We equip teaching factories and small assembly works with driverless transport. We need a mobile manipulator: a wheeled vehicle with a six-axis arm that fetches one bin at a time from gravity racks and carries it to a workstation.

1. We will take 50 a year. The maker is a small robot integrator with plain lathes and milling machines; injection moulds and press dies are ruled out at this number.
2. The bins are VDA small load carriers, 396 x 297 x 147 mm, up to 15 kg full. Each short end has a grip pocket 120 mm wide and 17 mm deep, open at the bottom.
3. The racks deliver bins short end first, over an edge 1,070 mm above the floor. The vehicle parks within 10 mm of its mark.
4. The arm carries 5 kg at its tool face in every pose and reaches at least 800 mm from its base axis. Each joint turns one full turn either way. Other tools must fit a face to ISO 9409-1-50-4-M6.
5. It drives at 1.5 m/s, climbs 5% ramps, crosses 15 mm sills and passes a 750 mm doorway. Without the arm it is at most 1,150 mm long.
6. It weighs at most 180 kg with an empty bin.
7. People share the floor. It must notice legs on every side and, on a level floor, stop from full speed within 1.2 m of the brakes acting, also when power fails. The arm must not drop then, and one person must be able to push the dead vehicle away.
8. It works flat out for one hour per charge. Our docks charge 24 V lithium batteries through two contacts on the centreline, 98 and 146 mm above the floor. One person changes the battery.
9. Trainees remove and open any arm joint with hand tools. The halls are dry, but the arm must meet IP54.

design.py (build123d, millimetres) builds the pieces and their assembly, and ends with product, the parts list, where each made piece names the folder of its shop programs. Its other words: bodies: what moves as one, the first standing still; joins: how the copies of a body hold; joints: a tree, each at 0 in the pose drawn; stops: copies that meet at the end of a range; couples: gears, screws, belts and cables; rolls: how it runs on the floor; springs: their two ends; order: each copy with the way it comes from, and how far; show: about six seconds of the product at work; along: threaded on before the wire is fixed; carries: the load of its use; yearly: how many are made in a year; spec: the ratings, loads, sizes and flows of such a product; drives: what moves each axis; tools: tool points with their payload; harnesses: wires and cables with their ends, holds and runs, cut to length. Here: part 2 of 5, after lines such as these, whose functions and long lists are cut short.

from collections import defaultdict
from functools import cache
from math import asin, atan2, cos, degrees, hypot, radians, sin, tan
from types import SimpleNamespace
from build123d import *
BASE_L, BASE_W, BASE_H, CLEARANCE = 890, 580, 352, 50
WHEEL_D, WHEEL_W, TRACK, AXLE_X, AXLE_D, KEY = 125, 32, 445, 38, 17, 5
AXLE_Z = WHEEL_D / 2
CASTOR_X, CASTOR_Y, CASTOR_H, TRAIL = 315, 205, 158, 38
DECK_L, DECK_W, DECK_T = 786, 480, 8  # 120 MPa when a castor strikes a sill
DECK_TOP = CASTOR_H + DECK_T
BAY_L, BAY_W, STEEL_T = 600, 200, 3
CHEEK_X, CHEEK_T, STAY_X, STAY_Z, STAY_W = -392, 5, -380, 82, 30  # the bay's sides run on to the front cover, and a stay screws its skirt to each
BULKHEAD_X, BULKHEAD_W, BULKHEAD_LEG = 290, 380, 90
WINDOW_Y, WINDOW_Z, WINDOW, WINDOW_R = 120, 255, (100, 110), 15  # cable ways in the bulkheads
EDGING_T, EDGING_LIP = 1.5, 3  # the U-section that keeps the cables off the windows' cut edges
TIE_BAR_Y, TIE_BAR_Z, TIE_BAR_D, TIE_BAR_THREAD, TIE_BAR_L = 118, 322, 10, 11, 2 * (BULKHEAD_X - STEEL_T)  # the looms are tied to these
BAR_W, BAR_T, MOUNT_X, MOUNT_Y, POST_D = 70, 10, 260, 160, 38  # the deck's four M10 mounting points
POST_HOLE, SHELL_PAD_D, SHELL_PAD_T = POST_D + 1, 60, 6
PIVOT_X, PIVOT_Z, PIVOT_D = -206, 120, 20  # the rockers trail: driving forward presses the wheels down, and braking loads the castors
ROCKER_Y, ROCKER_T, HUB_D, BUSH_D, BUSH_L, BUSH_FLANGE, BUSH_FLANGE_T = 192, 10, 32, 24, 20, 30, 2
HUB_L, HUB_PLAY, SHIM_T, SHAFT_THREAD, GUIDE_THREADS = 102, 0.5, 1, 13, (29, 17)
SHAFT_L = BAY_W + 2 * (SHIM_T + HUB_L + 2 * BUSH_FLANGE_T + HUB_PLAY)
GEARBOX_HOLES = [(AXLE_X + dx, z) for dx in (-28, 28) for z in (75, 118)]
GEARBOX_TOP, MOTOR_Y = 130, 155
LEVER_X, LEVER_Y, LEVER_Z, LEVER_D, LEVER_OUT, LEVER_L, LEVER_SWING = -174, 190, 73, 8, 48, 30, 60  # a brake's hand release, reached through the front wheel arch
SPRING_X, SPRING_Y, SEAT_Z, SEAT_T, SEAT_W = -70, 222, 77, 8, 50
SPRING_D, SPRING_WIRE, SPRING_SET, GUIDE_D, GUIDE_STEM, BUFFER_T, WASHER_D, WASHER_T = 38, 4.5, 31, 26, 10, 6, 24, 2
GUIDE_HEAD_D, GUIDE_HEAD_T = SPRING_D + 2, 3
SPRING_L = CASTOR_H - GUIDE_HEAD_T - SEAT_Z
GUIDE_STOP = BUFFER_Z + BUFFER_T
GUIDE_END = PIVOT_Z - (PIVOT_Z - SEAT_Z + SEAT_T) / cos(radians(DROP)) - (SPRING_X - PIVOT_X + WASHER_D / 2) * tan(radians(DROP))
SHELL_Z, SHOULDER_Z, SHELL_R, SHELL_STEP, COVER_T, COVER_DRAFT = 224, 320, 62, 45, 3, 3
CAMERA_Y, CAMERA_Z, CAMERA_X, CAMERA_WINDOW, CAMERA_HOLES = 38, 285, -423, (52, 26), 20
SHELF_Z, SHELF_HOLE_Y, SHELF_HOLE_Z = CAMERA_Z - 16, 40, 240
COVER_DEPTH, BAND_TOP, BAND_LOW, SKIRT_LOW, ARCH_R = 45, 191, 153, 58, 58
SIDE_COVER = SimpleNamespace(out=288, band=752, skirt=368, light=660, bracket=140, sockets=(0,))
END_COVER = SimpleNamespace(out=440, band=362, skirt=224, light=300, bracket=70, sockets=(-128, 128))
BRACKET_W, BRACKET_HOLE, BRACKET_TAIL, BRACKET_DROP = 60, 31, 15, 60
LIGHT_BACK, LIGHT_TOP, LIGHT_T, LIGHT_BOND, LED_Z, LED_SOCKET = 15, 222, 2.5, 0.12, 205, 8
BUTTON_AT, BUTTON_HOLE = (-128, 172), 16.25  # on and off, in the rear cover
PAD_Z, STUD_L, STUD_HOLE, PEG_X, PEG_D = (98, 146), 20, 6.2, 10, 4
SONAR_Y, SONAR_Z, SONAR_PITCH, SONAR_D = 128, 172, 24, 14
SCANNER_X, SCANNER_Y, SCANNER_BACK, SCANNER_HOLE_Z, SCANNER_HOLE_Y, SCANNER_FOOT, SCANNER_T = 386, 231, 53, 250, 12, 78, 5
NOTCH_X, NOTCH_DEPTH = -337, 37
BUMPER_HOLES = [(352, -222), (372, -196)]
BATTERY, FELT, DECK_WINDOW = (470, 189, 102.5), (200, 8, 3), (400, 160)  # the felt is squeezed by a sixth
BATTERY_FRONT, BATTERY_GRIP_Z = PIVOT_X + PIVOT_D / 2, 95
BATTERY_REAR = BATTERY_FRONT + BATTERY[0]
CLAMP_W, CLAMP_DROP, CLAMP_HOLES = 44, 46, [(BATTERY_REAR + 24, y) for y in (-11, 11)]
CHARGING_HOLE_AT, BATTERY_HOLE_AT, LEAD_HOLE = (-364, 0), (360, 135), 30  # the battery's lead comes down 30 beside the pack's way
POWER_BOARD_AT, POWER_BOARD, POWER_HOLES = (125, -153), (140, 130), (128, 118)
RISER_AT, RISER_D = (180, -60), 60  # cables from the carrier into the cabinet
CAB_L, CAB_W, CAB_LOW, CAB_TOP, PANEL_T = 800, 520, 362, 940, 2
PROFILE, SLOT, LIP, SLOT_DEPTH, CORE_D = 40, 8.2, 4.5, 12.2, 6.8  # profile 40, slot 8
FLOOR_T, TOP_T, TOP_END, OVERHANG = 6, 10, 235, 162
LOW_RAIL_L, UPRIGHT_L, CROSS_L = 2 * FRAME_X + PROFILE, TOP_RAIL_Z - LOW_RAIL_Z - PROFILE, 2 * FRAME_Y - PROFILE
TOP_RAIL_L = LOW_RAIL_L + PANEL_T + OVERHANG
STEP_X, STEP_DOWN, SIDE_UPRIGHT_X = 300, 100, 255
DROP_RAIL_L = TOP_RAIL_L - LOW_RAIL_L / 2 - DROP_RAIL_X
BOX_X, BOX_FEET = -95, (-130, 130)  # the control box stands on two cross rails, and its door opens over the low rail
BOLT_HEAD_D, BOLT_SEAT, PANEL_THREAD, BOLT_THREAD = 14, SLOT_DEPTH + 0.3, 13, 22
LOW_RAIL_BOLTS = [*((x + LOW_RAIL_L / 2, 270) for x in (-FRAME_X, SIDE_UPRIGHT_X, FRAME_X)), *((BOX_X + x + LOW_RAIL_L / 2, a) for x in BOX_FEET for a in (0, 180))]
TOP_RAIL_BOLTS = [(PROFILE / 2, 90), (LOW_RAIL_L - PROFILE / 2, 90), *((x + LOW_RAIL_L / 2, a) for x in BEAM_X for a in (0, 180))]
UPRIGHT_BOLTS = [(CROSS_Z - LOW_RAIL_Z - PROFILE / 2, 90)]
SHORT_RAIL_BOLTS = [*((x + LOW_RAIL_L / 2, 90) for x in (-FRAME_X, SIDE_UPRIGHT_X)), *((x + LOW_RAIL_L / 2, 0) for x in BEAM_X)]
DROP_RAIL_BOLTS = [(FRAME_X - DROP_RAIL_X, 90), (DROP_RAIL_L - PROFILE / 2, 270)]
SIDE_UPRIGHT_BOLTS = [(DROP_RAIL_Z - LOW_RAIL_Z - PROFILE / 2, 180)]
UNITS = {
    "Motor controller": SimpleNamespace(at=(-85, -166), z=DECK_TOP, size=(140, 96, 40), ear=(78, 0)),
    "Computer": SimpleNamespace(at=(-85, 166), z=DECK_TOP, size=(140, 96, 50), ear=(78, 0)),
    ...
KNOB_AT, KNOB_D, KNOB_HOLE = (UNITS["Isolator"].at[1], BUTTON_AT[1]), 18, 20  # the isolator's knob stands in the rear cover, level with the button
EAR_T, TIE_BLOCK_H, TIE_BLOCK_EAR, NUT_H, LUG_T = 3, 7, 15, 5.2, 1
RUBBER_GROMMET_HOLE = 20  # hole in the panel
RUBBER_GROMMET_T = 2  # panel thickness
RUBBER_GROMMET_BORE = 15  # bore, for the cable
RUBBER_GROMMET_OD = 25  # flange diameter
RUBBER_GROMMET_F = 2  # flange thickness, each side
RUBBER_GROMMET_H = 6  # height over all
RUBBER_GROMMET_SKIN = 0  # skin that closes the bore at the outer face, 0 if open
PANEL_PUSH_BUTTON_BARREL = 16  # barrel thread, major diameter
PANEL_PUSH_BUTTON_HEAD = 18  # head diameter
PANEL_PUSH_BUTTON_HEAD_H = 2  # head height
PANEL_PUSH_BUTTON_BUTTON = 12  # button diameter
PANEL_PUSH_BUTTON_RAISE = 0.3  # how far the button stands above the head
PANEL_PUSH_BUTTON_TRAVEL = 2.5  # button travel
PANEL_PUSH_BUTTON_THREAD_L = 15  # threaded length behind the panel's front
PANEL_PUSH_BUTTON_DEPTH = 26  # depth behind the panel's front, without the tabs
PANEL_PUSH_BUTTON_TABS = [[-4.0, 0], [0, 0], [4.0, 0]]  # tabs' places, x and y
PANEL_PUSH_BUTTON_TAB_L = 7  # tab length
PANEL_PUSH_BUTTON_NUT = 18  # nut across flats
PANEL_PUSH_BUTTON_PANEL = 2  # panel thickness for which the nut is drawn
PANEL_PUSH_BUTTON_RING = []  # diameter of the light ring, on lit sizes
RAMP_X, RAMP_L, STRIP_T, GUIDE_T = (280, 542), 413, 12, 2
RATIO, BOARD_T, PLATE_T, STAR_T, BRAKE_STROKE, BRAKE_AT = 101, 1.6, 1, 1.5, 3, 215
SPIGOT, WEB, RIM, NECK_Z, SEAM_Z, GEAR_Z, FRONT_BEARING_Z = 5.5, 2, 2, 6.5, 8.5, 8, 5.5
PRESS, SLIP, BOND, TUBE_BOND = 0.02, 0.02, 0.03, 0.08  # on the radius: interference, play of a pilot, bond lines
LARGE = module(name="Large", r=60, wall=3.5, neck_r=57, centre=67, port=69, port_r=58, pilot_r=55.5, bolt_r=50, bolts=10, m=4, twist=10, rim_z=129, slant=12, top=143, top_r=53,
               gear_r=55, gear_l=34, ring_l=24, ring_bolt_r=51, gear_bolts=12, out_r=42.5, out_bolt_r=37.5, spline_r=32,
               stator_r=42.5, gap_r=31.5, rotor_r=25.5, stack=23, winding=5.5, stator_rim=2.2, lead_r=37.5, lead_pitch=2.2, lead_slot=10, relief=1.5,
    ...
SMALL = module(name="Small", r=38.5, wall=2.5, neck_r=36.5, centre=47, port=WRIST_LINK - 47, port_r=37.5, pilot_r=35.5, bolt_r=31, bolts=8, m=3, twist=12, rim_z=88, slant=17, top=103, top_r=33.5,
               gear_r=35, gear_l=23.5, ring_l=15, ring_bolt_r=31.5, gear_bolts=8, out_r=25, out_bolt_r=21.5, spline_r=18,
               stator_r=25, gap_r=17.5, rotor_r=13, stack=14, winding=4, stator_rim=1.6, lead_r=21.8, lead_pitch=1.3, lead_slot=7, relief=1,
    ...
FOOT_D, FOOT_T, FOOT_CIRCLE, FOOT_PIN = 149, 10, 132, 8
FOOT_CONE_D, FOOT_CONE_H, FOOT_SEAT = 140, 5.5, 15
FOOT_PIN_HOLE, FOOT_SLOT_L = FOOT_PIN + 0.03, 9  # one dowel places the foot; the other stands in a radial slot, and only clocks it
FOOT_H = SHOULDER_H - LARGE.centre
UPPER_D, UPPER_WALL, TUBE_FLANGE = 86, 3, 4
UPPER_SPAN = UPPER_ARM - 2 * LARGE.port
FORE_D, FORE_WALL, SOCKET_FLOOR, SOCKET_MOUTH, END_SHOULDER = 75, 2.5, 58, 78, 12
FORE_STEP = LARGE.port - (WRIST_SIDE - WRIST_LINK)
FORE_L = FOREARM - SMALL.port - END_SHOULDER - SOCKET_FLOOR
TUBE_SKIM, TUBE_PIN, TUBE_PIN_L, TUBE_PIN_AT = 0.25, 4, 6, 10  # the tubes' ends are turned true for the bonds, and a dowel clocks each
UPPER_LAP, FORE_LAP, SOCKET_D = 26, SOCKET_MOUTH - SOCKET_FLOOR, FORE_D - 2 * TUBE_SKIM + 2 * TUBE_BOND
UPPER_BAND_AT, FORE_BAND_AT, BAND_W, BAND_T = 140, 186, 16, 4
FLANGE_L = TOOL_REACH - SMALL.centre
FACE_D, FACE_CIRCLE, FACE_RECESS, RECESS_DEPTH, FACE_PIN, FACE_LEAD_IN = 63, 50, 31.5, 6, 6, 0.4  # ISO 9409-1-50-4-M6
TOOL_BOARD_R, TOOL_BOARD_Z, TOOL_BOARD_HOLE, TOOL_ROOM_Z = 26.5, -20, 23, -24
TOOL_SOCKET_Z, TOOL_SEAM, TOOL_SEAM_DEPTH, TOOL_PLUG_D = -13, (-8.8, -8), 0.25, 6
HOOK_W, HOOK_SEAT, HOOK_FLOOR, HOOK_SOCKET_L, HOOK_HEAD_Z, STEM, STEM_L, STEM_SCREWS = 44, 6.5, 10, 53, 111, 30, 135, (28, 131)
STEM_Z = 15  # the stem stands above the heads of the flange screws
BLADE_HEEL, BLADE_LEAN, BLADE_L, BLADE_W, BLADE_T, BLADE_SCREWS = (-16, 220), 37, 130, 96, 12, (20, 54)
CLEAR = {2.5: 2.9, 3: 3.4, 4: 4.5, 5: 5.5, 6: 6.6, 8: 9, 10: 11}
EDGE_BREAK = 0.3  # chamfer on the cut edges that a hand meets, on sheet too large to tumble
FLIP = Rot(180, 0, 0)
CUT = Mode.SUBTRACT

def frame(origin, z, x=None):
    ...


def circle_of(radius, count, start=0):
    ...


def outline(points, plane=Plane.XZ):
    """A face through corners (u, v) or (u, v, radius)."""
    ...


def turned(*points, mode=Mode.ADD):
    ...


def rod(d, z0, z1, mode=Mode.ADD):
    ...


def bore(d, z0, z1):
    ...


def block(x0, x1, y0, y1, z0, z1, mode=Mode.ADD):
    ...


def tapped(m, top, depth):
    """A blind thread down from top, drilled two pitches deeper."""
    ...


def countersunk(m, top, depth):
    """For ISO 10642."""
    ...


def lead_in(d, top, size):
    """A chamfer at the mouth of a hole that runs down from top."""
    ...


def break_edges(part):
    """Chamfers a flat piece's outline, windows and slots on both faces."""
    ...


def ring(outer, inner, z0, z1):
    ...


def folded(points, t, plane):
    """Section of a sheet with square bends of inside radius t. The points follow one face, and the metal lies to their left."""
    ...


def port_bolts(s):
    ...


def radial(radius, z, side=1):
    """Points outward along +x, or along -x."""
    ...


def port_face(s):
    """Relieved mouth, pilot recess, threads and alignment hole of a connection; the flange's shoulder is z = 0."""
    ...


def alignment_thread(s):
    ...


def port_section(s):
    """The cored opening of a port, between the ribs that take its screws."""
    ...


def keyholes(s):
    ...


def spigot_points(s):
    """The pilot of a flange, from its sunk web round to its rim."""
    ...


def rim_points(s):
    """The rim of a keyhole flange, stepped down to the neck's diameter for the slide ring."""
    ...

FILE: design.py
# ---- Links ----
def foot_slot():
    with BuildSketch(mode=Mode.PRIVATE) as slot:
        with Locations((0, FOOT_CIRCLE / 2)):
            SlotOverall(FOOT_SLOT_L, FOOT_PIN_HOLE, rotation=90)
    return slot.sketch


def make_foot():
    flange = FOOT_T - FOOT_H
    with BuildPart() as part:
        turned((43, -FOOT_H), (FOOT_D / 2 - 0.5, -FOOT_H), (FOOT_D / 2, 0.5 - FOOT_H), (FOOT_D / 2, flange - 1), (FOOT_D / 2 - 1, flange),
               (FOOT_CONE_D / 2, flange), (LARGE.port_r, flange + FOOT_CONE_H), (LARGE.port_r, 0), (43, 0))
        port_face(LARGE)
        with Locations(circle_of(FOOT_CIRCLE / 2, 4, 45)):
            bore(8.5, -FOOT_H, 0)
            bore(FOOT_SEAT, flange, 0)
        with Locations(circle_of(FOOT_CIRCLE / 2, 2, 90)):
            bore(FOOT_SEAT, flange, 0)
        with Locations((0, -FOOT_CIRCLE / 2)):
            bore(FOOT_PIN_HOLE, -FOOT_H, 0)
        extrude(foot_slot(), -FOOT_H, mode=CUT)
    return part.part


UPPER_PINS = [radial(UPPER_D / 2, z, -1) for z in (TUBE_PIN_AT, UPPER_SPAN - 2 * TUBE_FLANGE - TUBE_PIN_AT)]
FORE_PINS = [radial(FORE_D / 2, z) for z in (TUBE_PIN_AT, FORE_L - TUBE_PIN_AT)]
FLANGE_PIN, END_PIN = radial(UPPER_D / 2, TUBE_FLANGE + TUBE_PIN_AT, -1), radial(FORE_D / 2, END_SHOULDER + TUBE_PIN_AT)
ELBOW_PIN = Pos(SOCKET_FLOOR + TUBE_PIN_AT, 0, -FORE_STEP - FORE_D / 2 - 3) * FLIP
PIN_TIGHT, PIN_FREE = TUBE_PIN - 0.02, TUBE_PIN + 0.02


def pin_holes(seats, d):
    with Locations(seats):
        bore(d, -TUBE_PIN_L - 2, 1)


def make_upper_tube():
    length, inside = UPPER_SPAN - 2 * TUBE_FLANGE, UPPER_D - 2 * UPPER_WALL
    with BuildPart() as part:
        rod(UPPER_D, 0, length)
        bore(inside, 0, length)
        with Locations(FLIP, Pos(0, 0, length)):
            bore(inside + 2 * TUBE_SKIM, -UPPER_LAP - 1, 0)
        pin_holes(UPPER_PINS, PIN_FREE)
    return part.part


def make_tube_flange():
    sleeve, end = UPPER_D / 2 - UPPER_WALL + TUBE_SKIM - TUBE_BOND, TUBE_FLANGE + UPPER_LAP
    with BuildPart() as part:
        turned((37, -WEB), *spigot_points(LARGE), (LARGE.port_r, TUBE_FLANGE - 1), (LARGE.port_r - 1, TUBE_FLANGE), (sleeve, TUBE_FLANGE), (sleeve, end - 1), (sleeve - 1, end), (36, end), (36, 1 - WEB))
        with Locations(port_bolts(LARGE)):
            bore(CLEAR[4], -SPIGOT, TUBE_FLANGE)
        alignment_thread(LARGE)
        pin_holes(FLANGE_PIN, PIN_TIGHT)
    return part.part


def dome(radius, top):
    """A bowl about the elbow's axis."""
    low = 12 - radius - FORE_STEP
    revolve(outline([(0, low), (-radius, low, radius - 9), (-radius, top), (0, top)]), Axis.Z)


def elbow_skin(stock=0):
    branch = Plane((0, 0, -FORE_STEP), (0, 1, 0), (1, 0, 0))
    with BuildPart() as skin:
        with BuildSketch(branch):
            Ellipse(51, 42)
        with BuildSketch(branch.offset(SOCKET_MOUTH + 2)):
            Circle(FORE_D / 2 + 3)
        loft(ruled=True)
        split(bisect_by=branch.offset(SOCKET_MOUTH + stock), keep=Keep.BOTTOM)
        dome(LARGE.port_r, stock)
    return skin.part


def elbow_rooms():
    """The cores of the branch and of the bowl."""
    with BuildPart() as branch:
        with Locations(frame((0, 0, -FORE_STEP), (1, 0, 0))):
            rod(FORE_D - 2 * FORE_WALL - 1, 20, SOCKET_MOUTH + 40)
    with BuildPart() as bowl:
        dome(LARGE.pilot_r - 1.2, 40)
        extrude(port_section(LARGE), 120, both=True, mode=Mode.INTERSECT)
        add(branch.part, mode=CUT)
    return branch.part, bowl.part


def make_elbow_counterpart():
    skin, rooms = elbow_skin(), elbow_rooms()
    with BuildPart() as part:
        add(skin)
        for room in rooms:
            add(room, mode=CUT)
        port_face(LARGE)
        with Locations(frame((0, 0, -FORE_STEP), (1, 0, 0))):
            bore(SOCKET_D, SOCKET_FLOOR, SOCKET_MOUTH)
        pin_holes(ELBOW_PIN, PIN_TIGHT)
    return part.part


def make_forearm_tube():
    r, inside = FORE_D / 2, FORE_D / 2 - FORE_WALL
    with BuildPart() as part:
        turned((inside, 0), (r - TUBE_SKIM - 0.5, 0), (r - TUBE_SKIM, 0.5), (r - TUBE_SKIM, FORE_LAP + 0.5), (r, FORE_LAP + 0.5), (r, FORE_L),
               (inside + TUBE_SKIM, FORE_L), (inside + TUBE_SKIM, FORE_L - FORE_LAP - 1), (inside, FORE_L - FORE_LAP - 1))
        pin_holes(FORE_PINS, PIN_FREE)
    return part.part


def make_forearm_end():
    s, sleeve, end = SMALL, FORE_D / 2 - FORE_WALL + TUBE_SKIM - TUBE_BOND, END_SHOULDER + FORE_LAP
    with BuildPart() as part:
        turned((21, -WEB), *spigot_points(s), *rim_points(s), (s.out_r + 1, RIM), (s.out_r + 1, NECK_Z), (s.neck_r, NECK_Z), (s.neck_r, SEAM_Z), (FORE_D / 2, SEAM_Z),
               (FORE_D / 2, END_SHOULDER), (sleeve, END_SHOULDER), (sleeve, end - 1), (sleeve - 1, end), (31.5, end), (31.5, END_SHOULDER), (20, END_SHOULDER), (20, 1 - WEB))
        keyholes(s)
        alignment_thread(s)
        pin_holes(END_PIN, PIN_TIGHT)
    return part.part


def tube_band(d):
    """A slit collar with an eye for a tool's lead."""
    with BuildPart() as part:
        with BuildSketch():
            Circle(d / 2 + BAND_T)
            with Locations((d / 2 + 2, 0)):
                RectangleRounded(20, 14, 2)
            with Locations((0, -d / 2)):
                SlotCenterToCenter(14, 14, rotation=90)
            with Locations((0, -d / 2 - 7)):
                Circle(4, mode=CUT)
            Circle(d / 2, mode=CUT)
            with Locations((d / 2, 0)):
                Rectangle(30, 1.5, mode=CUT)
        extrude(amount=BAND_W / 2, both=True)
        with Locations(frame((d / 2 + 7.5, 0, 0), (0, 1, 0))):
            bore(CLEAR[3], -8, 8)
    return part.part


def make_upper_band():
    return tube_band(UPPER_D)


def make_forearm_band():
    return tube_band(FORE_D)


TOOL_SOCKET = frame((0, SMALL.port_r - 1, TOOL_SOCKET_Z), (0, 1, 0), (1, 0, 0))
TOOL_CLOCK = Rot(0, 0, 90)  # the alignment screw stands beside the socket


def make_tool_flange():
    r, face = SMALL.port_r, -FLANGE_L
    with BuildPart() as part:
        turned((0, face + RECESS_DEPTH), (FACE_RECESS / 2, face + RECESS_DEPTH), (FACE_RECESS / 2, face + 0.5), (FACE_RECESS / 2 + 0.5, face), (FACE_D / 2 - 0.5, face), (FACE_D / 2, face + 0.5),
               (FACE_D / 2, face + 6.5), (r - 1.5, face + 6.5), (r, face + 8), (r, TOOL_SEAM[0]), *((r - TOOL_SEAM_DEPTH, z) for z in TOOL_SEAM), (r, TOOL_SEAM[1]), (r, 0),
               (TOOL_BOARD_R + 0.5, 0), (TOOL_BOARD_R + 0.5, TOOL_BOARD_Z), (19.5, TOOL_BOARD_Z), (19.5, TOOL_ROOM_Z), (0, TOOL_ROOM_Z))
        with Locations(TOOL_CLOCK):
            port_face(SMALL)
        bore(TOOL_PLUG_D, face, 0)
        with Locations([p * FLIP for p in circle_of(FACE_CIRCLE / 2, 4, 45)]):
            tapped(6, FLANGE_L, 9.5)
            lead_in(6, FLANGE_L, FACE_LEAD_IN)
        with Locations(Pos(0, FACE_CIRCLE / 2) * FLIP):
            bore(FACE_PIN, FLANGE_L - 7, FLANGE_L)
            lead_in(FACE_PIN, FLANGE_L, FACE_LEAD_IN)
        with Locations(circle_of(TOOL_BOARD_HOLE, 2)):
            tapped(2.5, TOOL_BOARD_Z, 5.5)
        with Locations(TOOL_SOCKET):
            bore(11, 0, 2)
            bore(8, -11, 0)
    return part.part


def make_blanking_plug():
    with BuildPart() as part:
        turned((0, -4.5), (TOOL_PLUG_D / 2 - 0.4, -4.5), (TOOL_PLUG_D / 2 + PRESS, -4), (TOOL_PLUG_D / 2 + PRESS, 0), (5.5, 0), (5, 1), (2, 1), (2, -3), (0, -3))
    return part.part


def make_tool_board():
    with BuildPart() as part:
        rod(2 * TOOL_BOARD_R, 0, BOARD_T)
        with Locations(circle_of(TOOL_BOARD_HOLE, 2)):
            bore(2.7, 0, BOARD_T)
    return part.part


def make_tool_socket():
    with BuildPart() as part:
        rod(8, -7, 8)
        rod(10, 0, 2)
        bore(6, 4, 8)
        with Locations(Pos(), *circle_of(1.9, 7)):  # pins
            rod(0.6, 4, 7.5)
    return part.part


# ---- Bin hook: z runs out from the tool face ----
BLADE = Pos(BLADE_HEEL[0], 0, BLADE_HEEL[1]) * Rot(0, BLADE_LEAN, 0)


def stem_seat(z0, z1, screw_z):
    block(-STEM / 2 - 0.15, STEM / 2 + 0.15, -STEM / 2 - 0.15, STEM / 2 + 0.15, z0, z1, CUT)
    with Locations(frame((0, 0, screw_z), (0, 1, 0))):
        bore(6.2, -HOOK_W, HOOK_W)


def make_hook_socket():
    with BuildPart() as part:
        turned((0, -4), (FACE_RECESS / 2 - 0.7, -4), (FACE_RECESS / 2 - 0.15, -3.4), (FACE_RECESS / 2 - 0.15, 0), (FACE_D / 2, 0), (FACE_D / 2, HOOK_FLOOR), (0, HOOK_FLOOR))
        with BuildSketch(Plane.XY.offset(HOOK_FLOOR - 2)):
            RectangleRounded(FACE_D + 1, HOOK_W, 5)
        extrude(amount=HOOK_SOCKET_L - HOOK_FLOOR + 2)
        stem_seat(STEM_Z, HOOK_SOCKET_L, STEM_SCREWS[0])
        block(-STEM / 2 - 4, STEM / 2 + 4, -HOOK_W, HOOK_W, HOOK_SOCKET_L - 12, HOOK_SOCKET_L, CUT)
        with Locations(circle_of(FACE_CIRCLE / 2, 4, 45)):
            bore(CLEAR[6], 0, HOOK_SEAT)
            bore(12.6, HOOK_SEAT, HOOK_SOCKET_L)
            block(0, 7, -4, 4, HOOK_SEAT, HOOK_FLOOR, CUT)
        with Locations((0, FACE_CIRCLE / 2)):
            bore(FACE_PIN + 0.2, 0, 6.5)
    return part.part


def make_hook_stem():
    with BuildPart() as part:
        extrude(profile_section(STEM), STEM_L)
        with Locations([frame((0, 0, z - STEM_Z), (0, 1, 0)) for z in STEM_SCREWS]):
            bore(6.2, -STEM, STEM)
    return part.part


def make_hook_head():
    throat = (BLADE * Pos(74, 0, 0)).position
    with BuildPart() as part:
        extrude(outline([(-35, HOOK_HEAD_Z, 3), (35, HOOK_HEAD_Z, 3), (35, 160), (throat.X, throat.Z), BLADE_HEEL, (-40, 196, 3), (-35, 188)]), HOOK_W / 2, both=True)
        stem_seat(HOOK_HEAD_Z, STEM_Z + STEM_L, STEM_SCREWS[1])
        with Locations([BLADE * Pos(x, 0, 0) for x in BLADE_SCREWS]):
            bore(6, -11, 0)  # heat-set inserts M5
    return part.part


def make_hook_blade():
    """The tongue that enters a bin's grip pocket from below."""
    with BuildPart() as part:
        extrude(outline([(0, -BLADE_W / 2 + 8, 6), (0.62 * BLADE_L, -BLADE_W / 2, 30), (BLADE_L, -18, 10), (BLADE_L, 18, 10), (0.62 * BLADE_L, BLADE_W / 2, 30), (0, BLADE_W / 2 - 8, 6)], Plane.XY), BLADE_T)
        extrude(outline([(BLADE_L - 30, 0), (BLADE_L, 0), (BLADE_L, 6)]), BLADE_W, both=True, mode=CUT)  # lead-in
        with Locations([(x, 0) for x in BLADE_SCREWS]):
            countersunk(5, BLADE_T, BLADE_T)
    return part.part


# ---- Carrier: chassis ----
SCANNERS = [Rot(0, 0, a) * Pos(SCANNER_X, SCANNER_Y, 0) * Rot(0, 0, 45) for a in (180, 0)]
SCANNER_SOCKET = frame((-SCANNER_BACK, -30, 288), (-1, 0, 0), (0, 1, 0))
CASTORS = [(x, y) for x in (-CASTOR_X, CASTOR_X) for y in (-CASTOR_Y, CASTOR_Y)]
# A cover's own x runs along it, y up, and z outward from its open back.
COVERS = [(name, c, Rot(0, 0, a) * frame((0, COVER_DEPTH - c.out, 0), (0, -1, 0), (1, 0, 0)))
          for name, c, a in (("Side cover", SIDE_COVER, 0), ("Rear cover", END_COVER, 90), ("Side cover", SIDE_COVER, 180), ("Front cover", END_COVER, 270))]
COVER_BRACKETS = [[at * Pos(x, CASTOR_H, 0) for x in (-c.bracket, c.bracket)] for _, c, at in COVERS]
POWER_POSTS = [(POWER_BOARD_AT[0] + i * POWER_HOLES[0] / 2, POWER_BOARD_AT[1] + j * POWER_HOLES[1] / 2) for i in (-1, 1) for j in (-1, 1)]


def unit_screws(u):
    return [(u.at[0] + k * u.ear[0], u.at[1] + k * u.ear[1]) for k in (-1, 1)]


def plan(place):
    return place.position.X, place.position.Y


def make_deck():
    threads = [*CLAMP_HOLES, *BUMPER_HOLES, *((-x, -y) for x, y in BUMPER_HOLES)]
    threads += [p for u in UNITS.values() if u.z == DECK_TOP for p in unit_screws(u)]
    threads += [plan(b * Pos(0, 0, -BRACKET_HOLE)) for pair in COVER_BRACKETS for b in pair]
    threads += [plan(at * Pos(-SCANNER_FOOT, y, 0)) for at in SCANNERS for y in (-SCANNER_HOLE_Y, SCANNER_HOLE_Y)]
    with BuildPart() as part:
        with BuildSketch():
            RectangleRounded(DECK_L, DECK_W, 12)
            with Locations(SCANNERS):
                Circle(SCANNER_BACK - 2, mode=CUT)
            RectangleRounded(*DECK_WINDOW, 15, mode=CUT)
            for u in (UNITS["Motor controller"], UNITS["Computer"]):  # air to their undersides
                with Locations(u.at):
                    RectangleRounded(u.size[0] - 36, u.size[1] - 36, 15, mode=CUT)
            with Locations(CHARGING_HOLE_AT, BATTERY_HOLE_AT):
                Circle(LEAD_HOLE / 2, mode=CUT)
            with Locations((AXLE_X, -MOTOR_Y), (AXLE_X, MOTOR_Y)):  # motor cables
                SlotOverall(56, 30, rotation=90, mode=CUT)
            with Locations(CASTORS):
                Circle(CLEAR[10] / 2, mode=CUT)
            with Locations((SPRING_X, -SPRING_Y), (SPRING_X, SPRING_Y)):
                Circle(CLEAR[6] / 2, mode=CUT)
            with Locations(threads):
                Circle(2.5, mode=CUT)
            with Locations(POWER_POSTS):
                Circle(1.5, mode=CUT)
        extrude(amount=DECK_T)
        break_edges(part)
        with Locations((SPRING_X, -SPRING_Y), (SPRING_X, SPRING_Y)):
            countersunk(6, DECK_T, DECK_T)
    return part.part


def battery_bay_blank():
    with BuildPart() as part:
        extrude(folded([(-BAY_W / 2, CASTOR_H), (-BAY_W / 2, CLEARANCE), (BAY_W / 2, CLEARANCE), (BAY_W / 2, CASTOR_H)], STEEL_T, Plane.YZ), BAY_L / 2, both=True)
        with Locations(frame((PIVOT_X, 0, PIVOT_Z), (0, 1, 0))):
            bore(PIVOT_D + 0.2, -BAY_W, BAY_W)
    return part.part


def make_battery_bay():
    blank = battery_bay_blank()
    with BuildPart() as part:
        add(blank)
        chamfer([e for e in part.faces().filter_by(Axis.X).edges() if e.center().Z < CASTOR_H - 1], EDGE_BREAK)
    return part.part


def make_bay_cheek():
    """Its top falls away under the cover's bracket."""
    low = CLEARANCE + 2 * STEEL_T
    with BuildPart() as part:
        extrude(outline([(-BAY_L / 2, low), (-BAY_L / 2, CASTOR_H), (-BAY_L / 2 - 40, CASTOR_H), (CHEEK_X, STAY_Z + STAY_W, 10), (CHEEK_X, low, 5)], Plane.XY), CHEEK_T / 2, both=True)
        with Locations((STAY_X, STAY_Z)):
            bore(5, -CHEEK_T, CHEEK_T)
    return part.part


BAR_Z = BASE_H - COVER_T - BAR_T


def make_bulkhead():
    with BuildPart() as part:
        extrude(folded([(BULKHEAD_X - BULKHEAD_LEG, -BULKHEAD_W / 2), (BULKHEAD_X, -BULKHEAD_W / 2), (BULKHEAD_X, BULKHEAD_W / 2), (BULKHEAD_X - BULKHEAD_LEG, BULKHEAD_W / 2)],
                       STEEL_T, Plane.XY.offset(DECK_TOP)), BAR_Z - DECK_TOP)
        with BuildSketch(Plane.YZ.offset(BULKHEAD_X)):
            with Locations((-WINDOW_Y, WINDOW_Z), (WINDOW_Y, WINDOW_Z)):
                RectangleRounded(*WINDOW, WINDOW_R)
            with Locations((-SHELF_HOLE_Y, SHELF_HOLE_Z), (SHELF_HOLE_Y, SHELF_HOLE_Z), (-TIE_BAR_Y, TIE_BAR_Z), (TIE_BAR_Y, TIE_BAR_Z)):
                Circle(CLEAR[5] / 2)
        extrude(amount=-STEEL_T, mode=CUT)
    return part.part


def make_edge_strip():
    with BuildPart() as part:
        with BuildSketch(Plane.XY.offset(EDGING_T)):
            RectangleRounded(*(side + 2 * EDGING_LIP for side in WINDOW), WINDOW_R + EDGING_LIP)
            RectangleRounded(*(side - 2 * EDGING_T for side in WINDOW), WINDOW_R - EDGING_T, mode=CUT)
        extrude(amount=-STEEL_T - 2 * EDGING_T)
        with BuildSketch():  # the groove for the sheet
            RectangleRounded(*(side + 2 * EDGING_LIP for side in WINDOW), WINDOW_R + EDGING_LIP)
            RectangleRounded(*WINDOW, WINDOW_R, mode=CUT)
        extrude(amount=-STEEL_T, mode=CUT)
    return part.part


def make_load_bar():
    with BuildPart() as part:
        with BuildSketch():
            RectangleRounded(BAR_W, BULKHEAD_W + 12, 6)
            with Locations((0, -MOUNT_Y), (0, MOUNT_Y)):
                Circle(5, mode=CUT)
        extrude(amount=BAR_T)
    return part.part


def make_tie_bar():
    with BuildPart() as part:
        rod(TIE_BAR_D, 0, TIE_BAR_L)
        with Locations(Pos(0, 0, TIE_BAR_L), FLIP):
            tapped(5, 0, TIE_BAR_THREAD)
    return part.part


def make_deck_post():
    """Stands on the load bar and passes clear through the shell, so that the M10 clamps only metal."""
    r, top = POST_D / 2, CAB_LOW - FLOOR_T - BASE_H + COVER_T
    with BuildPart() as part:
        turned((CLEAR[10] / 2, 0), (r - 0.5, 0), (r, 0.5), (r, top - 0.5), (r - 0.5, top), (CLEAR[10] / 2, top))
    return part.part


def make_shell_pad():
    """Squeezed by a third under the floor plate, it holds the shell down whatever its formed thickness."""
    return ring(SHELL_PAD_D, POST_HOLE, 0, SHELL_PAD_T)


def make_cross_shaft():
    r = PIVOT_D / 2 - 0.025
    with BuildPart() as part:
        turned((0, 0), (r - 0.8, 0), (r, 0.8), (r, SHAFT_L - 0.8), (r - 0.8, SHAFT_L), (0, SHAFT_L))
        with Locations(Pos(0, 0, SHAFT_L), FLIP):
            tapped(6, 0, SHAFT_THREAD)
    return part.part


def make_rocker_plate():
    with BuildPart() as part:
        with BuildSketch():
            add(outline([(PIVOT_X - 23, PIVOT_Z + 24, 22), (PIVOT_X - 23, PIVOT_Z - 17, 24), (SPRING_X - 35, 62, 20), (AXLE_X - 42, 62, 10),
                         (AXLE_X - 16, 42, 10), (AXLE_X + 16, 42, 10), (AXLE_X + 40, 62, 10), (AXLE_X + 40, GEARBOX_TOP, 10)], Plane.XY))
            with Locations((PIVOT_X, PIVOT_Z)):
                Circle(HUB_D / 2 + 0.1, mode=CUT)
            with Locations((AXLE_X, AXLE_Z)):
                Circle(12.2, mode=CUT)
            with Locations(GEARBOX_HOLES):
                Circle(CLEAR[6] / 2, mode=CUT)
        extrude(amount=ROCKER_T)
        break_edges(part)
    return part.part


def make_rocker_hub():
    r, seat = HUB_D / 2, BUSH_D / 2
    with BuildPart() as part:
        turned((seat + 0.5, 0), (r - 0.5, 0), (r, 0.5), (r, HUB_L - 0.5), (r - 0.5, HUB_L), (seat + 0.5, HUB_L), (seat, HUB_L - 0.5), (seat, 0.5))
    return part.part


def make_pivot_bush():
    with BuildPart() as part:
        rod(BUSH_D + 0.05, BUSH_FLANGE_T - BUSH_L, 0)  # s7
        rod(BUSH_FLANGE, 0, BUSH_FLANGE_T)
        bore(PIVOT_D, -BUSH_L, BUSH_FLANGE_T)
    return part.part


def make_spring_seat():
    with BuildPart() as part:
        with BuildSketch():
            Rectangle(SEAT_W, 2 * (SPRING_Y - ROCKER_Y - ROCKER_T))
            with Locations((2, 0)):
                SlotOverall(24, GUIDE_STEM + 2, mode=CUT)
        extrude(amount=SEAT_T)
    return part.part


def make_spring_guide():
    """Its head keeps the spring on the rocker. The buffer under its shoulder ends the rocker's rise, and the washer under its stem the drop."""
    stem, head, under = GUIDE_STEM / 2, GUIDE_HEAD_D / 2, CASTOR_H - GUIDE_HEAD_T
    with BuildPart() as part:
        turned((0, GUIDE_END), (stem - 0.5, GUIDE_END), (stem, GUIDE_END + 0.5), (stem, GUIDE_STOP), (GUIDE_D / 2 - 0.5, GUIDE_STOP), (GUIDE_D / 2, GUIDE_STOP + 0.5),
               (GUIDE_D / 2, under), (head, under), (head, CASTOR_H - 0.5), (head - 0.5, CASTOR_H), (0, CASTOR_H))
        for end, depth in zip((Pos(0, 0, GUIDE_END) * FLIP, Pos(0, 0, CASTOR_H)), GUIDE_THREADS):
            with Locations(end):
                tapped(6, 0, depth)
    return part.part


def make_rocker_buffer():
    return ring(GUIDE_D, GUIDE_STEM + 0.4, 0, BUFFER_T)


def make_wheel_spring():
    """Its envelope as fitted; with 460 N it puts 255 N on the wheel, and the drive's weight adds 50."""
    return ring(SPRING_D, SPRING_D - 2 * SPRING_WIRE, 0, SPRING_L)


# Bought running gear
def lever_seat(side):
    return frame((LEVER_X, side * LEVER_Y, LEVER_Z), (0, side, 0), (-1, 0, 0))


def make_gearmotor(side):
    """Its brake asks 96 N of a tyre that the trailing rocker leaves with 250, so the wheel rolls on at a friction of 0.4.
    From 1.5 m/s the loaded robot stops in 1.0 m, and on a 5% ramp the brakes hold 2.3 times its pull."""
    with BuildPart() as part:
        extrude(outline([(AXLE_X - 40, GEARBOX_TOP, 8), (AXLE_X - 40, 58, 8), (AXLE_X - 18, 40, 8), (AXLE_X + 18, 40, 8), (AXLE_X + 40, 58, 8), (AXLE_X + 40, GEARBOX_TOP, 8)],
                        Plane.XZ.offset(-side * MOTOR_Y)), ROCKER_Y - MOTOR_Y, both=True)
        with Locations(frame((AXLE_X - 40, side * (MOTOR_Y - 2), 95), (-1, 0, 0))):
            rod(68, -2, 10)
            rod(76, 10, 140)
            rod(66, 140, 185)  # brake and encoder
        with Locations([frame((x, side * ROCKER_Y, z), (0, side, 0)) for x, z in GEARBOX_HOLES]):
            bore(6, -12, 0)
        with Locations(frame((AXLE_X, side * ROCKER_Y, AXLE_Z), (0, side, 0))):
            rod(24, 0, 4)  # pilot
            bore(20.1, -50, 4)
        with Locations(lever_seat(side)):
            rod(14, -30, 0)
            bore(LEVER_D + 0.1, -12, 0)
    return part.part


def make_brake_lever():
    """Turned up, its cam lifts the brake and stays in a detent, so that the robot can be pushed without power."""
    with BuildPart() as part:
        rod(LEVER_D, -11.9, LEVER_OUT)
        with BuildSketch(Plane.XY.offset(LEVER_OUT)):
            with Locations((LEVER_L / 2, 0)):
                SlotCenterToCenter(LEVER_L, 12)
        extrude(amount=-6)
    return part.part


HUB_IN, HUB_OUT = -WHEEL_W / 2, 9


def make_drive_shaft():
    with BuildPart() as part:
        rod(20, ROCKER_Y - TRACK / 2 - 49.9, HUB_IN)
        rod(AXLE_D - 0.02, HUB_IN, HUB_OUT - 0.5)
        block(0, AXLE_D / 2 + 2, -KEY / 2, KEY / 2, HUB_IN + 2, HUB_OUT - 3)  # DIN 6885 key
        bore(6, HUB_OUT - 14, HUB_OUT)
    return part.part


def wheel_centre(hub_in, hub_out):
    r, half = WHEEL_D / 2 - 12, WHEEL_W / 2
    turned((0, hub_in), (17, hub_in), (19, -6), (r - 8, -6), (r - 5, 1 - half), (r, 1 - half), (r, half - 1), (r - 5, half - 1), (r - 8, 6), (19, 6), (17, hub_out), (0, hub_out))


def make_drive_hub():
    with BuildPart() as part:
        wheel_centre(HUB_IN, HUB_OUT)
        bore(AXLE_D, HUB_IN, HUB_OUT)
        block(0, AXLE_D / 2 + 2.3, -KEY / 2, KEY / 2, HUB_IN, HUB_OUT, CUT)
    return part.part


def make_tyre():
    r, half = WHEEL_D / 2, WHEEL_W / 2
    with BuildPart() as part:
        turned((r - 12, -half), (r, -half, 7), (r, half, 7), (r - 12, half))
    return part.part


def make_castor_head():
    with BuildPart() as part:
        turned((0, 0), (22, 0), (27, -5), (27, -8), (9, -8), (9, -20), (0, -20))
        bore(10, -17, 0)
    return part.part


def make_castor_fork():
    axle = AXLE_Z - CASTOR_H
    with BuildPart() as part:
        extrude(outline([(-27, -18), (25, -18), (27, -45, 20), (TRAIL + 21, axle - 2, 8), (TRAIL - 2, axle - 19, 8), (-27, -42, 20)]), 22, both=True)
        block(-40, 70, -19, 19, -25, -CASTOR_H, CUT)
        turned((9.1, -8.1), (28, -8.1), (31, -12), (31, -22), (9.1, -22))
        bore(18.2, -22, 0)
        with Locations(frame((TRAIL, 0, axle), (0, 1, 0))):
            rod(10, -22, 22)
        with BuildSketch(*(Plane((TRAIL, 22 * k, axle), (1, 0, 0), (0, k, 0)) for k in (-1, 1))):
            RegularPolygon(7.5, 6)
        extrude(amount=4)
    return part.part


def make_castor_centre():
    r = WHEEL_D / 2 - 12
    with BuildPart() as part:
        turned((5.05, -18.8), (14, -18.8), (20, -17), (r - 4, -15), (r, -13), (r, 13), (r - 4, 15), (20, 17), (14, 18.8), (5.05, 18.8))
    return part.part


# ---- Carrier: covers ----
def mitred(a, b, c, wall):
    """The corner b of a-b-c, moved to the left by wall."""
    u, v = ((Vector(q) - Vector(p)).normalized() for p, q in ((a, b), (b, c)))
    return tuple(Vector(b) + Vector(0, 0, 1).cross(u + v) * wall / (1 + u.dot(v)))[:2]

def shell_body(wall=0, low=SHELL_Z):
    """One profile runs round the plan: drafted side, shoulder, cove and raised deck."""
    x, y = BASE_L / 2 - SHELL_R, BASE_W / 2 - SHELL_R
    side = lambda z: SHELL_R - (z - SHELL_Z) * tan(radians(COVER_DRAFT))
    skin = [(side(low), low), (side(SHOULDER_Z), SHOULDER_Z), (SHELL_R - SHELL_STEP + 12, SHOULDER_Z + 5), (SHELL_R - SHELL_STEP, BASE_H), (0, BASE_H)]
    corners = [(*mitred(*skin[k:k + 3], wall), radius) for k, radius in enumerate((5, 25, 5) if wall else (7, 22, 7))]
    points = [(0, low), (side(low) - wall / cos(radians(COVER_DRAFT)), low), *corners, (0, BASE_H - wall)]
    with BuildPart() as body:
        block(0, x, 0, y, low, BASE_H - wall)
        extrude(outline(points, Plane((x, 0, 0), (1, 0, 0), (0, -1, 0))), y, dir=(0, 1, 0))
        extrude(outline(points, Plane((0, y, 0), (0, 1, 0), (1, 0, 0))), x, dir=(1, 0, 0))
        revolve(outline(points, Plane((x, y, 0), (1, 0, 0), (0, -1, 0))), Axis((x, y, 0), (0, 0, 1)), 90)
        mirror(about=Plane.XZ)
        mirror(about=Plane.YZ)
    return body.part


def make_top_shell():
    outside, inside = shell_body(), shell_body(COVER_T, SHELL_Z - 1)
    with BuildPart() as part:
        add(outside)
        add(inside, mode=CUT)
        with GridLocations(2 * MOUNT_X, 2 * MOUNT_Y, 2, 2):
            bore(POST_HOLE, SHOULDER_Z, BASE_H)
        with Locations(RISER_AT):
            bore(RISER_D, SHOULDER_Z, BASE_H)
        with BuildSketch(Plane.YZ.offset(-BASE_L / 2)):
            with Locations((-CAMERA_Y, CAMERA_Z), (CAMERA_Y, CAMERA_Z)):
                SlotOverall(*CAMERA_WINDOW)
        extrude(amount=12, mode=CUT)
    return part.part


def cover_body(c, wall=0, back=0):
    """A band with a skirt between the wheel arches, drawn toward its face."""
    def section(z):
        d = wall + z * tan(radians(COVER_DRAFT))
        half = [(c.skirt / 2 - d, SKIRT_LOW + d, 13 - d), (c.skirt / 2 - d, BAND_LOW + d, ARCH_R - 4 + d), (c.band / 2 - d, BAND_LOW + d, 10 - d), (c.band / 2 - d, BAND_TOP - d, 10 - d)]
        return outline(half + [(-x, y, r) for x, y, r in reversed(half)], Plane.XY.offset(z))
    with BuildPart() as body:
        loft([section(back), section(COVER_DEPTH - wall)], ruled=True)
        fillet(body.faces().sort_by(Axis.Z)[-1].edges(), 6 - wall)
    return body.part


def cover(c):
    outside, inside = cover_body(c), cover_body(c, COVER_T, -1)
    with BuildPart() as part:
        add(outside)
        add(inside, mode=CUT)
    return part.part


def make_side_cover():
    blank = cover(SIDE_COVER)
    with BuildPart() as part:
        add(blank)
        block(-SIDE_COVER.band / 2, NOTCH_X, BAND_LOW, BAND_TOP, 0, NOTCH_DEPTH, CUT)  # round the scanner
    return part.part


def make_rear_cover():
    blank = cover(END_COVER)
    with BuildPart() as part:
        add(blank)
        with Locations(BUTTON_AT):
            bore(BUTTON_HOLE, COVER_DEPTH - 5, COVER_DEPTH)
        with Locations(KNOB_AT):
            bore(KNOB_HOLE, COVER_DEPTH - 5, COVER_DEPTH)
    return part.part


def make_front_cover():
    blank = cover(END_COVER)
    with BuildPart() as part:
        add(blank)
        with Locations([(0, z) for z in PAD_Z]):
            bore(STUD_HOLE, COVER_DEPTH - 5, COVER_DEPTH)
            with Locations((PEG_X, 0)):
                bore(PEG_D, COVER_DEPTH - 5, COVER_DEPTH)
        with Locations([(y + dy, SONAR_Z) for y in (-SONAR_Y, SONAR_Y) for dy in (-SONAR_PITCH / 2, SONAR_PITCH / 2)]):
            bore(SONAR_D + 0.2, COVER_DEPTH - 5, COVER_DEPTH)
    return part.part


def make_cover_bracket():
    """Bonded down the skirt, and screwed to the deck from below."""
    face = COVER_DEPTH - COVER_T
    with BuildPart() as part:
        extrude(folded([(0, -BRACKET_HOLE - BRACKET_TAIL), (0, face), (-BRACKET_DROP, face)], STEEL_T, Plane.YZ), BRACKET_W / 2, both=True)
        with Locations(frame((0, 0, -BRACKET_HOLE), (0, -1, 0))):
            bore(CLEAR[5], 0, STEEL_T)
    return part.part


def make_skirt_stay():
    """Bonded in the front cover and screwed to a cheek of the bay, it takes the dock's push on the charging contacts."""
    face = COVER_T - END_COVER.out - STAY_X
    with BuildPart() as part:
        extrude(folded([(STAY_W / 2, STEEL_T), (face, STEEL_T), (face, -STAY_W)], STEEL_T, Plane.XZ), STAY_W / 2, both=True)
        with BuildSketch():
            SlotCenterToCenter(3, CLEAR[5])
        extrude(amount=STEEL_T, mode=CUT)
    return part.part


def light_points():
    """Section of the diffuser, height against depth: a foot on the cover's ledge, and a wall behind the scan line."""
    ledge = lambda z: BAND_TOP + LIGHT_BOND - z * tan(radians(COVER_DRAFT))
    toe, heel = COVER_DEPTH - 12, -LIGHT_BACK - LIGHT_T
    return [(ledge(toe), toe), (ledge(heel), heel, 2 + LIGHT_T), (LIGHT_TOP, heel), (LIGHT_TOP, -LIGHT_BACK), (ledge(-LIGHT_BACK) + LIGHT_T, -LIGHT_BACK, 2), (ledge(toe) + LIGHT_T - 0.5, toe)]


def diffuser(c):
    with BuildPart() as part:
        extrude(outline(light_points(), Plane.YZ), c.light / 2, both=True)
    return part.part


def make_side_diffuser():
    return diffuser(SIDE_COVER)


def make_end_diffuser():
    return diffuser(END_COVER)


def make_led_strip(c):
    with BuildPart() as part:
        block(15 - c.light / 2, c.light / 2 - 15, LED_Z - 5, LED_Z + 5, -LIGHT_BACK - LIGHT_T - 3, -LIGHT_BACK - LIGHT_T)
        with Locations([(x, LED_Z, -LIGHT_BACK - LIGHT_T) for x in c.sockets]):
            length, width, depth = MOUTHS["JST XH 4"]
            block(-length / 2 - 1, length / 2 + 1, -4, 4, -LED_SOCKET, 0)
            block(-length / 2, length / 2, -width / 2, width / 2, -LED_SOCKET, depth - LED_SOCKET, CUT)
    return part.part


def make_corner_bumper():
    x0, x1, y0, y1 = SIDE_COVER.band / 2 + 1, END_COVER.out - 2, -END_COVER.band / 2 - 1, 2 - SIDE_COVER.out
    inner, notch = SIDE_COVER.light / 2 + 2, COVER_DEPTH - SIDE_COVER.out + 1
    with BuildPart() as part:
        extrude(outline([(inner, y0), (inner, notch), (x0, notch), (x0, y1), (x1, y1, SHELL_R - 8), (x1, y0)], Plane.XY.offset(BAND_LOW)), BAND_TOP - BAND_LOW)
        fillet([e for e in part.edges() if e.bounding_box().size.Z < 0.1 and (e.center().X > x1 - 20 or e.center().Y < y1 + 1) and e.center().Y < y0 - 1], 5)
        block(inner, DECK_L / 2 + 1, y0, notch, BAND_LOW, DECK_TOP, CUT)
        extrude(outline([(x0 + 6, y0 - 4), (x0 + 6, y1 + 6), (x1 - 6, y1 + 6, SHELL_R - 15), (x1 - 6, y0 - 4)], Plane.XY.offset(BAND_LOW)), BAND_TOP - BAND_LOW - 4, mode=CUT)
        with Locations(BUMPER_HOLES):
            bore(CLEAR[5], DECK_TOP, BAND_TOP)
            bore(12, DECK_TOP + EAR_T, BAND_TOP)
    return part.part


# ---- Carrier: sensors and electrics ----
def make_scanner_bracket():
    with BuildPart() as part:
        extrude(folded([(-SCANNER_FOOT - 10, DECK_TOP), (-SCANNER_BACK, DECK_TOP), (-SCANNER_BACK, SCANNER_HOLE_Z + 20)], SCANNER_T, Plane.XZ), SCANNER_HOLE_Y + 9, both=True)
        for y in (-SCANNER_HOLE_Y, SCANNER_HOLE_Y):
            with Locations(Pos(-SCANNER_FOOT, y, DECK_TOP), frame((-SCANNER_BACK, y, SCANNER_HOLE_Z), (-1, 0, 0))):
                bore(CLEAR[5], 0, SCANNER_T)
    return part.part


def make_scanner():
    """Hangs head down, and looks along +x."""
    with BuildPart() as part:
        turned((0, BAND_LOW), (47, BAND_LOW, 4), (47, 170), (41, 174), (41, 182), (47, 220), (49, 224), (49, 305, 3), (0, 305))
        block(-SCANNER_BACK, 0, -48.5, 48.5, 225, 302)
        with Locations([frame((-SCANNER_BACK, y, SCANNER_HOLE_Z), (-1, 0, 0)) for y in (-SCANNER_HOLE_Y, SCANNER_HOLE_Y)]):
            bore(5, -8, 0)
        with Locations(SCANNER_SOCKET):
            bore(12, -9, 0)
            rod(8, -9, -1)
    return part.part


def make_camera_shelf():
    with BuildPart() as part:
        extrude(folded([(-BULKHEAD_X, SHELF_HOLE_Z - 12), (-BULKHEAD_X, SHELF_Z), (CAMERA_X - 11, SHELF_Z)], PANEL_T, Plane.XZ), CAMERA_Y + 28, both=True)
        with Locations([frame((-BULKHEAD_X, y, SHELF_HOLE_Z), (-1, 0, 0)) for y in (-SHELF_HOLE_Y, SHELF_HOLE_Y)]):
            bore(CLEAR[5], 0, PANEL_T)
        with Locations([(CAMERA_X, y + dy) for y in (-CAMERA_Y, CAMERA_Y) for dy in (-CAMERA_HOLES, CAMERA_HOLES)]):
            bore(CLEAR[3], SHELF_Z - PANEL_T, SHELF_Z)
    return part.part


def make_camera():
    with BuildPart() as part:
        with BuildSketch(Plane.YZ):
            RectangleRounded(64, 32, 8)
        extrude(amount=13, both=True)
        with Locations([frame((-13, y, 0), (1, 0, 0)) for y in (-15, 0, 15)]):
            bore(9, 0, 1)
        with Locations((0, -CAMERA_HOLES), (0, CAMERA_HOLES)):
            bore(3, -16, -8)
        block(6.5, 13, -4.5, 4.5, -1.7, 1.7, CUT)  # USB-C socket
    return part.part


def make_charging_pad():
    with BuildPart() as part:
        with BuildSketch():
            RectangleRounded(30, 22, 3)
        extrude(amount=2)
        rod(6, -STUD_L, 0)
        with Locations((PEG_X, 0)):  # keeps it from turning
            rod(PEG_D - 0.15, 0.5 - COVER_T, 0)
    return part.part


def make_sonar():
    with BuildPart() as part:
        block(-22, 22, -9, 9, -COVER_T - 10, -COVER_T)
        with GridLocations(SONAR_PITCH, 0, 2, 1):
            rod(SONAR_D, -COVER_T, 0)
        block(-5, 5, -2.2, 2.2, -COVER_T - 10, -COVER_T - 5, CUT)  # socket
    return part.part


def make_battery():
    with BuildPart() as part:
        block(BATTERY_FRONT, BATTERY_REAR, -BATTERY[1] / 2, BATTERY[1] / 2, CLEARANCE + STEEL_T, CLEARANCE + STEEL_T + BATTERY[2])
        fillet(part.edges(), 3)
        with Locations([(BATTERY_REAR, y, BATTERY_GRIP_Z) for y in (-56, 56)]):  # grips
            block(-20, 0, -25, 25, 0, 22, CUT)
            block(-20, -4, -25, 25, 22, 38, CUT)
        sockets("Battery", Pos())
    return part.part


def make_battery_felt():
    with BuildPart() as part:
        with BuildSketch():
            RectangleRounded(*FELT[:2], 2)
        extrude(amount=FELT[2])
    return part.part


def make_battery_clamp():
    """Set in its slots so that it holds the battery against the cross shaft."""
    with BuildPart() as part:
        extrude(folded([(CLAMP_HOLES[0][0] + 12, CASTOR_H), (BATTERY_REAR, CASTOR_H), (BATTERY_REAR, CASTOR_H - CLAMP_DROP)], STEEL_T, Plane.XZ), CLAMP_W / 2, both=True)
        with BuildSketch(Plane.XY.offset(CASTOR_H)):
            with Locations(CLAMP_HOLES):
                SlotCenterToCenter(4, CLEAR[5])
        extrude(amount=-STEEL_T, mode=CUT)
    return part.part


def make_rubber_grommet_grommet():
    with BuildPart() as grommet:
        with Locations((0, 0, RUBBER_GROMMET_F / 2), (0, 0, -RUBBER_GROMMET_T - RUBBER_GROMMET_F / 2)):
            Cylinder(RUBBER_GROMMET_OD / 2, RUBBER_GROMMET_F)
        fillet(grommet.edges(), 0.4 * RUBBER_GROMMET_F)
        with Locations((0, 0, -RUBBER_GROMMET_T / 2)):
            Cylinder(RUBBER_GROMMET_HOLE / 2, RUBBER_GROMMET_T)  # the groove that the panel sits in
        with Locations((0, 0, RUBBER_GROMMET_F - RUBBER_GROMMET_SKIN)):
            Cylinder(RUBBER_GROMMET_BORE / 2, RUBBER_GROMMET_H - RUBBER_GROMMET_SKIN, align=(Align.CENTER, Align.CENTER, Align.MAX), mode=Mode.SUBTRACT)
        rims = grommet.edges().filter_by(GeomType.CIRCLE).filter_by(lambda e: abs(e.radius - RUBBER_GROMMET_BORE / 2) < 0.01).sort_by(Axis.Z)
        fillet(rims[:1] if RUBBER_GROMMET_SKIN else rims, 0.2 * RUBBER_GROMMET_F)
    return grommet.part


def make_panel_push_button_body():
    with BuildPart() as body:
        with Locations((0, 0, PANEL_PUSH_BUTTON_HEAD_H / 2)):
            Cylinder(PANEL_PUSH_BUTTON_HEAD / 2, PANEL_PUSH_BUTTON_HEAD_H)
        chamfer(body.edges().sort_by(Axis.Z)[-1], 0.8)
        with Locations((0, 0, -PANEL_PUSH_BUTTON_THREAD_L / 2)):
            Cylinder(PANEL_PUSH_BUTTON_BARREL / 2, PANEL_PUSH_BUTTON_THREAD_L)
        with Locations((0, 0, -PANEL_PUSH_BUTTON_DEPTH / 2)):
            Cylinder(PANEL_PUSH_BUTTON_BARREL / 2 - 1, PANEL_PUSH_BUTTON_DEPTH)  # plastic switch block
        with Locations(*[(x, y, -PANEL_PUSH_BUTTON_DEPTH - PANEL_PUSH_BUTTON_TAB_L / 2) for x, y in PANEL_PUSH_BUTTON_TABS]):
            Box(0.5, 2.2 if PANEL_PUSH_BUTTON_BARREL < 14 else 2.8, PANEL_PUSH_BUTTON_TAB_L)
        with Locations(*[Location((x, y, -PANEL_PUSH_BUTTON_DEPTH - PANEL_PUSH_BUTTON_TAB_L + 2), (0, 90, 0)) for x, y in PANEL_PUSH_BUTTON_TABS]):
            Cylinder(0.6, 1, mode=Mode.SUBTRACT)
        for ring in PANEL_PUSH_BUTTON_RING:  # light ring round the button
            with Locations((0, 0, PANEL_PUSH_BUTTON_HEAD_H)):
                Cylinder(ring / 2, 0.5, mode=Mode.SUBTRACT)
        with Locations((0, 0, PANEL_PUSH_BUTTON_HEAD_H - 2.6 - PANEL_PUSH_BUTTON_TRAVEL)):
            Cylinder(PANEL_PUSH_BUTTON_BUTTON / 2 + 0.1, 9, align=(Align.CENTER, Align.CENTER, Align.MIN), mode=Mode.SUBTRACT)
    return body.part


def make_panel_push_button_button():
    with BuildPart() as button:
        with Locations((0, 0, PANEL_PUSH_BUTTON_HEAD_H - 2.5)):
            Cylinder(PANEL_PUSH_BUTTON_BUTTON / 2, 2.5 + PANEL_PUSH_BUTTON_RAISE, align=(Align.CENTER, Align.CENTER, Align.MIN))
        fillet(button.edges().sort_by(Axis.Z)[-1], 0.25)
    return button.part


def make_panel_push_button_nut():
    with BuildPart() as nut:
        with BuildSketch(Plane.XY.offset(-PANEL_PUSH_BUTTON_PANEL)):
            RegularPolygon(PANEL_PUSH_BUTTON_NUT / 2, 6, major_radius=False)
            Circle(PANEL_PUSH_BUTTON_BARREL / 2 + 0.04, mode=Mode.SUBTRACT)
        extrude(amount=-3)
    return nut.part


def sockets(name, origin):
    """The mouths of a bought unit's sockets."""
    for unit, at, (length, width, depth) in SOCKETS:
        if unit == name:
            with Locations(origin.inverse() * at):
                block(-length / 2, length / 2, -width / 2, width / 2, -depth, 0, CUT)
                block(-length / 3, length / 3, -width / 8, width / 8, -depth, -1)  # contacts


def make_unit(name):
    u = UNITS[name]
    length, width, height = u.size
    feet, m = (BOX_FEET, 6) if name == "Control box" else ((0,), 5)
    with BuildPart() as part:
        with BuildSketch():
            RectangleRounded(length, width, 4)
        extrude(amount=height)
        with BuildSketch():
            with Locations([(x, 0) for x in feet]):
                RectangleRounded(max(2 * u.ear[0] + 14, 24), max(2 * u.ear[1] + 14, 24), 4)
                with Locations(u.ear, (-u.ear[0], -u.ear[1])):
                    Circle(CLEAR[m] / 2, mode=CUT)
        extrude(amount=EAR_T)
        if name == "Motor controller":  # cooling fins
            with GridLocations(10, 0, 7, 1):
                block(-2, 2, -width / 2, 0, height - 10, height, CUT)
        if name == "Isolator":  # knob
            with Locations(frame((END_COVER.out - u.at[0], 0, KNOB_AT[1] - u.z), (1, 0, 0), (0, 0, 1))):
                rod(8, u.at[0] - END_COVER.out, 0)
                rod(KNOB_D, -10, 1)
                block(1 - KNOB_D / 2, KNOB_D / 2 - 1, -2.5, 2.5, 1, 13)
        if name == "Control box":  # door seam, lock and air filter
            with BuildSketch(Plane.XZ.offset(width / 2)):
                with Locations((0, height / 2)):
                    RectangleRounded(length - 24, height - 24, 8)
                    RectangleRounded(length - 30, height - 30, 5, mode=CUT)
                with Locations((50 - length / 2, height / 2)):
                    Circle(12)
            extrude(amount=-3, mode=CUT)
            with Locations([(-length / 2, 0, 60 + 14 * k) for k in range(8)]):
                Box(8, 120, 7, mode=CUT)
        sockets(name, Pos(*u.at, u.z))
    return part.part


def make_power_board():
    with BuildPart() as part:
        with BuildSketch():
            RectangleRounded(*POWER_BOARD, 3)
            with GridLocations(*POWER_HOLES, 2, 2):
                Circle(1.6, mode=CUT)
        extrude(amount=BOARD_T)
    return part.part


# ---- Cabinet ----
@cache
def profile_section(size=PROFILE):
    half, (lip, depth, wide, void) = size / 2, {PROFILE: (LIP, SLOT_DEPTH, 10.2, 6), STEM: (2.2, 9, 8.2, 3.4)}[size]
    floor = half - depth
    slot = [(half + 1, SLOT / 2), (half - lip, SLOT / 2), (half - lip, wide), (wide + 1.8, wide), (floor, floor - 1.8)]
    with BuildSketch(mode=Mode.PRIVATE) as section:
        RectangleRounded(size, size, size / 10)
        with PolarLocations(0, 4):
            add(outline(slot + [(x, -y) for x, y in reversed(slot)], Plane.XY), mode=CUT)
        with GridLocations(half + wide, half + wide, 2, 2):
            RectangleRounded(void, void, void / 3, mode=CUT)
        Circle(CORE_D / 2, mode=CUT)
    return section.sketch


def profile(length, threads=(), bolts=()):
    """A length of profile along z. threads: depth of the M8 in its core at each end. bolts: (z, angle of the counterbored side) of cross bolts."""
    with BuildPart() as part:
        extrude(profile_section(), length)
        for end, depth in zip((FLIP, Pos(0, 0, length)), threads):
            with Locations(end):
                bore(8, -depth, 0)
        for z, angle in bolts:
            with Locations(Rot(0, 0, angle) * frame((0, 0, z), (1, 0, 0))):
                bore(CLEAR[8], -PROFILE / 2, PROFILE / 2)
                bore(BOLT_HEAD_D, PROFILE / 2 - BOLT_SEAT, PROFILE / 2)
    return part.part


def make_low_rail():
    return profile(LOW_RAIL_L, (PANEL_THREAD, PANEL_THREAD), LOW_RAIL_BOLTS)


def make_top_rail():
    return profile(TOP_RAIL_L, (PANEL_THREAD,), TOP_RAIL_BOLTS)


def make_upright():
    return profile(UPRIGHT_L, (BOLT_THREAD, BOLT_THREAD), UPRIGHT_BOLTS)


def make_short_rail():
    return profile(STEP_X + LOW_RAIL_L / 2, (PANEL_THREAD,), SHORT_RAIL_BOLTS)


def make_drop_rail():
    return profile(DROP_RAIL_L, (BOLT_THREAD,), DROP_RAIL_BOLTS)


def make_side_upright():
    return profile(UPRIGHT_L, (BOLT_THREAD, BOLT_THREAD), SIDE_UPRIGHT_BOLTS)


def make_short_upright():
    return profile(UPRIGHT_L - STEP_DOWN, (BOLT_THREAD, BOLT_THREAD), UPRIGHT_BOLTS)


def make_ramp_post():
    return profile(STEP_DOWN, (BOLT_THREAD, BOLT_THREAD))


def make_cross_rail():
    return profile(CROSS_L, (BOLT_THREAD, BOLT_THREAD))


def make_ramp_rail():
    return profile(RAMP_L, (BOLT_THREAD,))
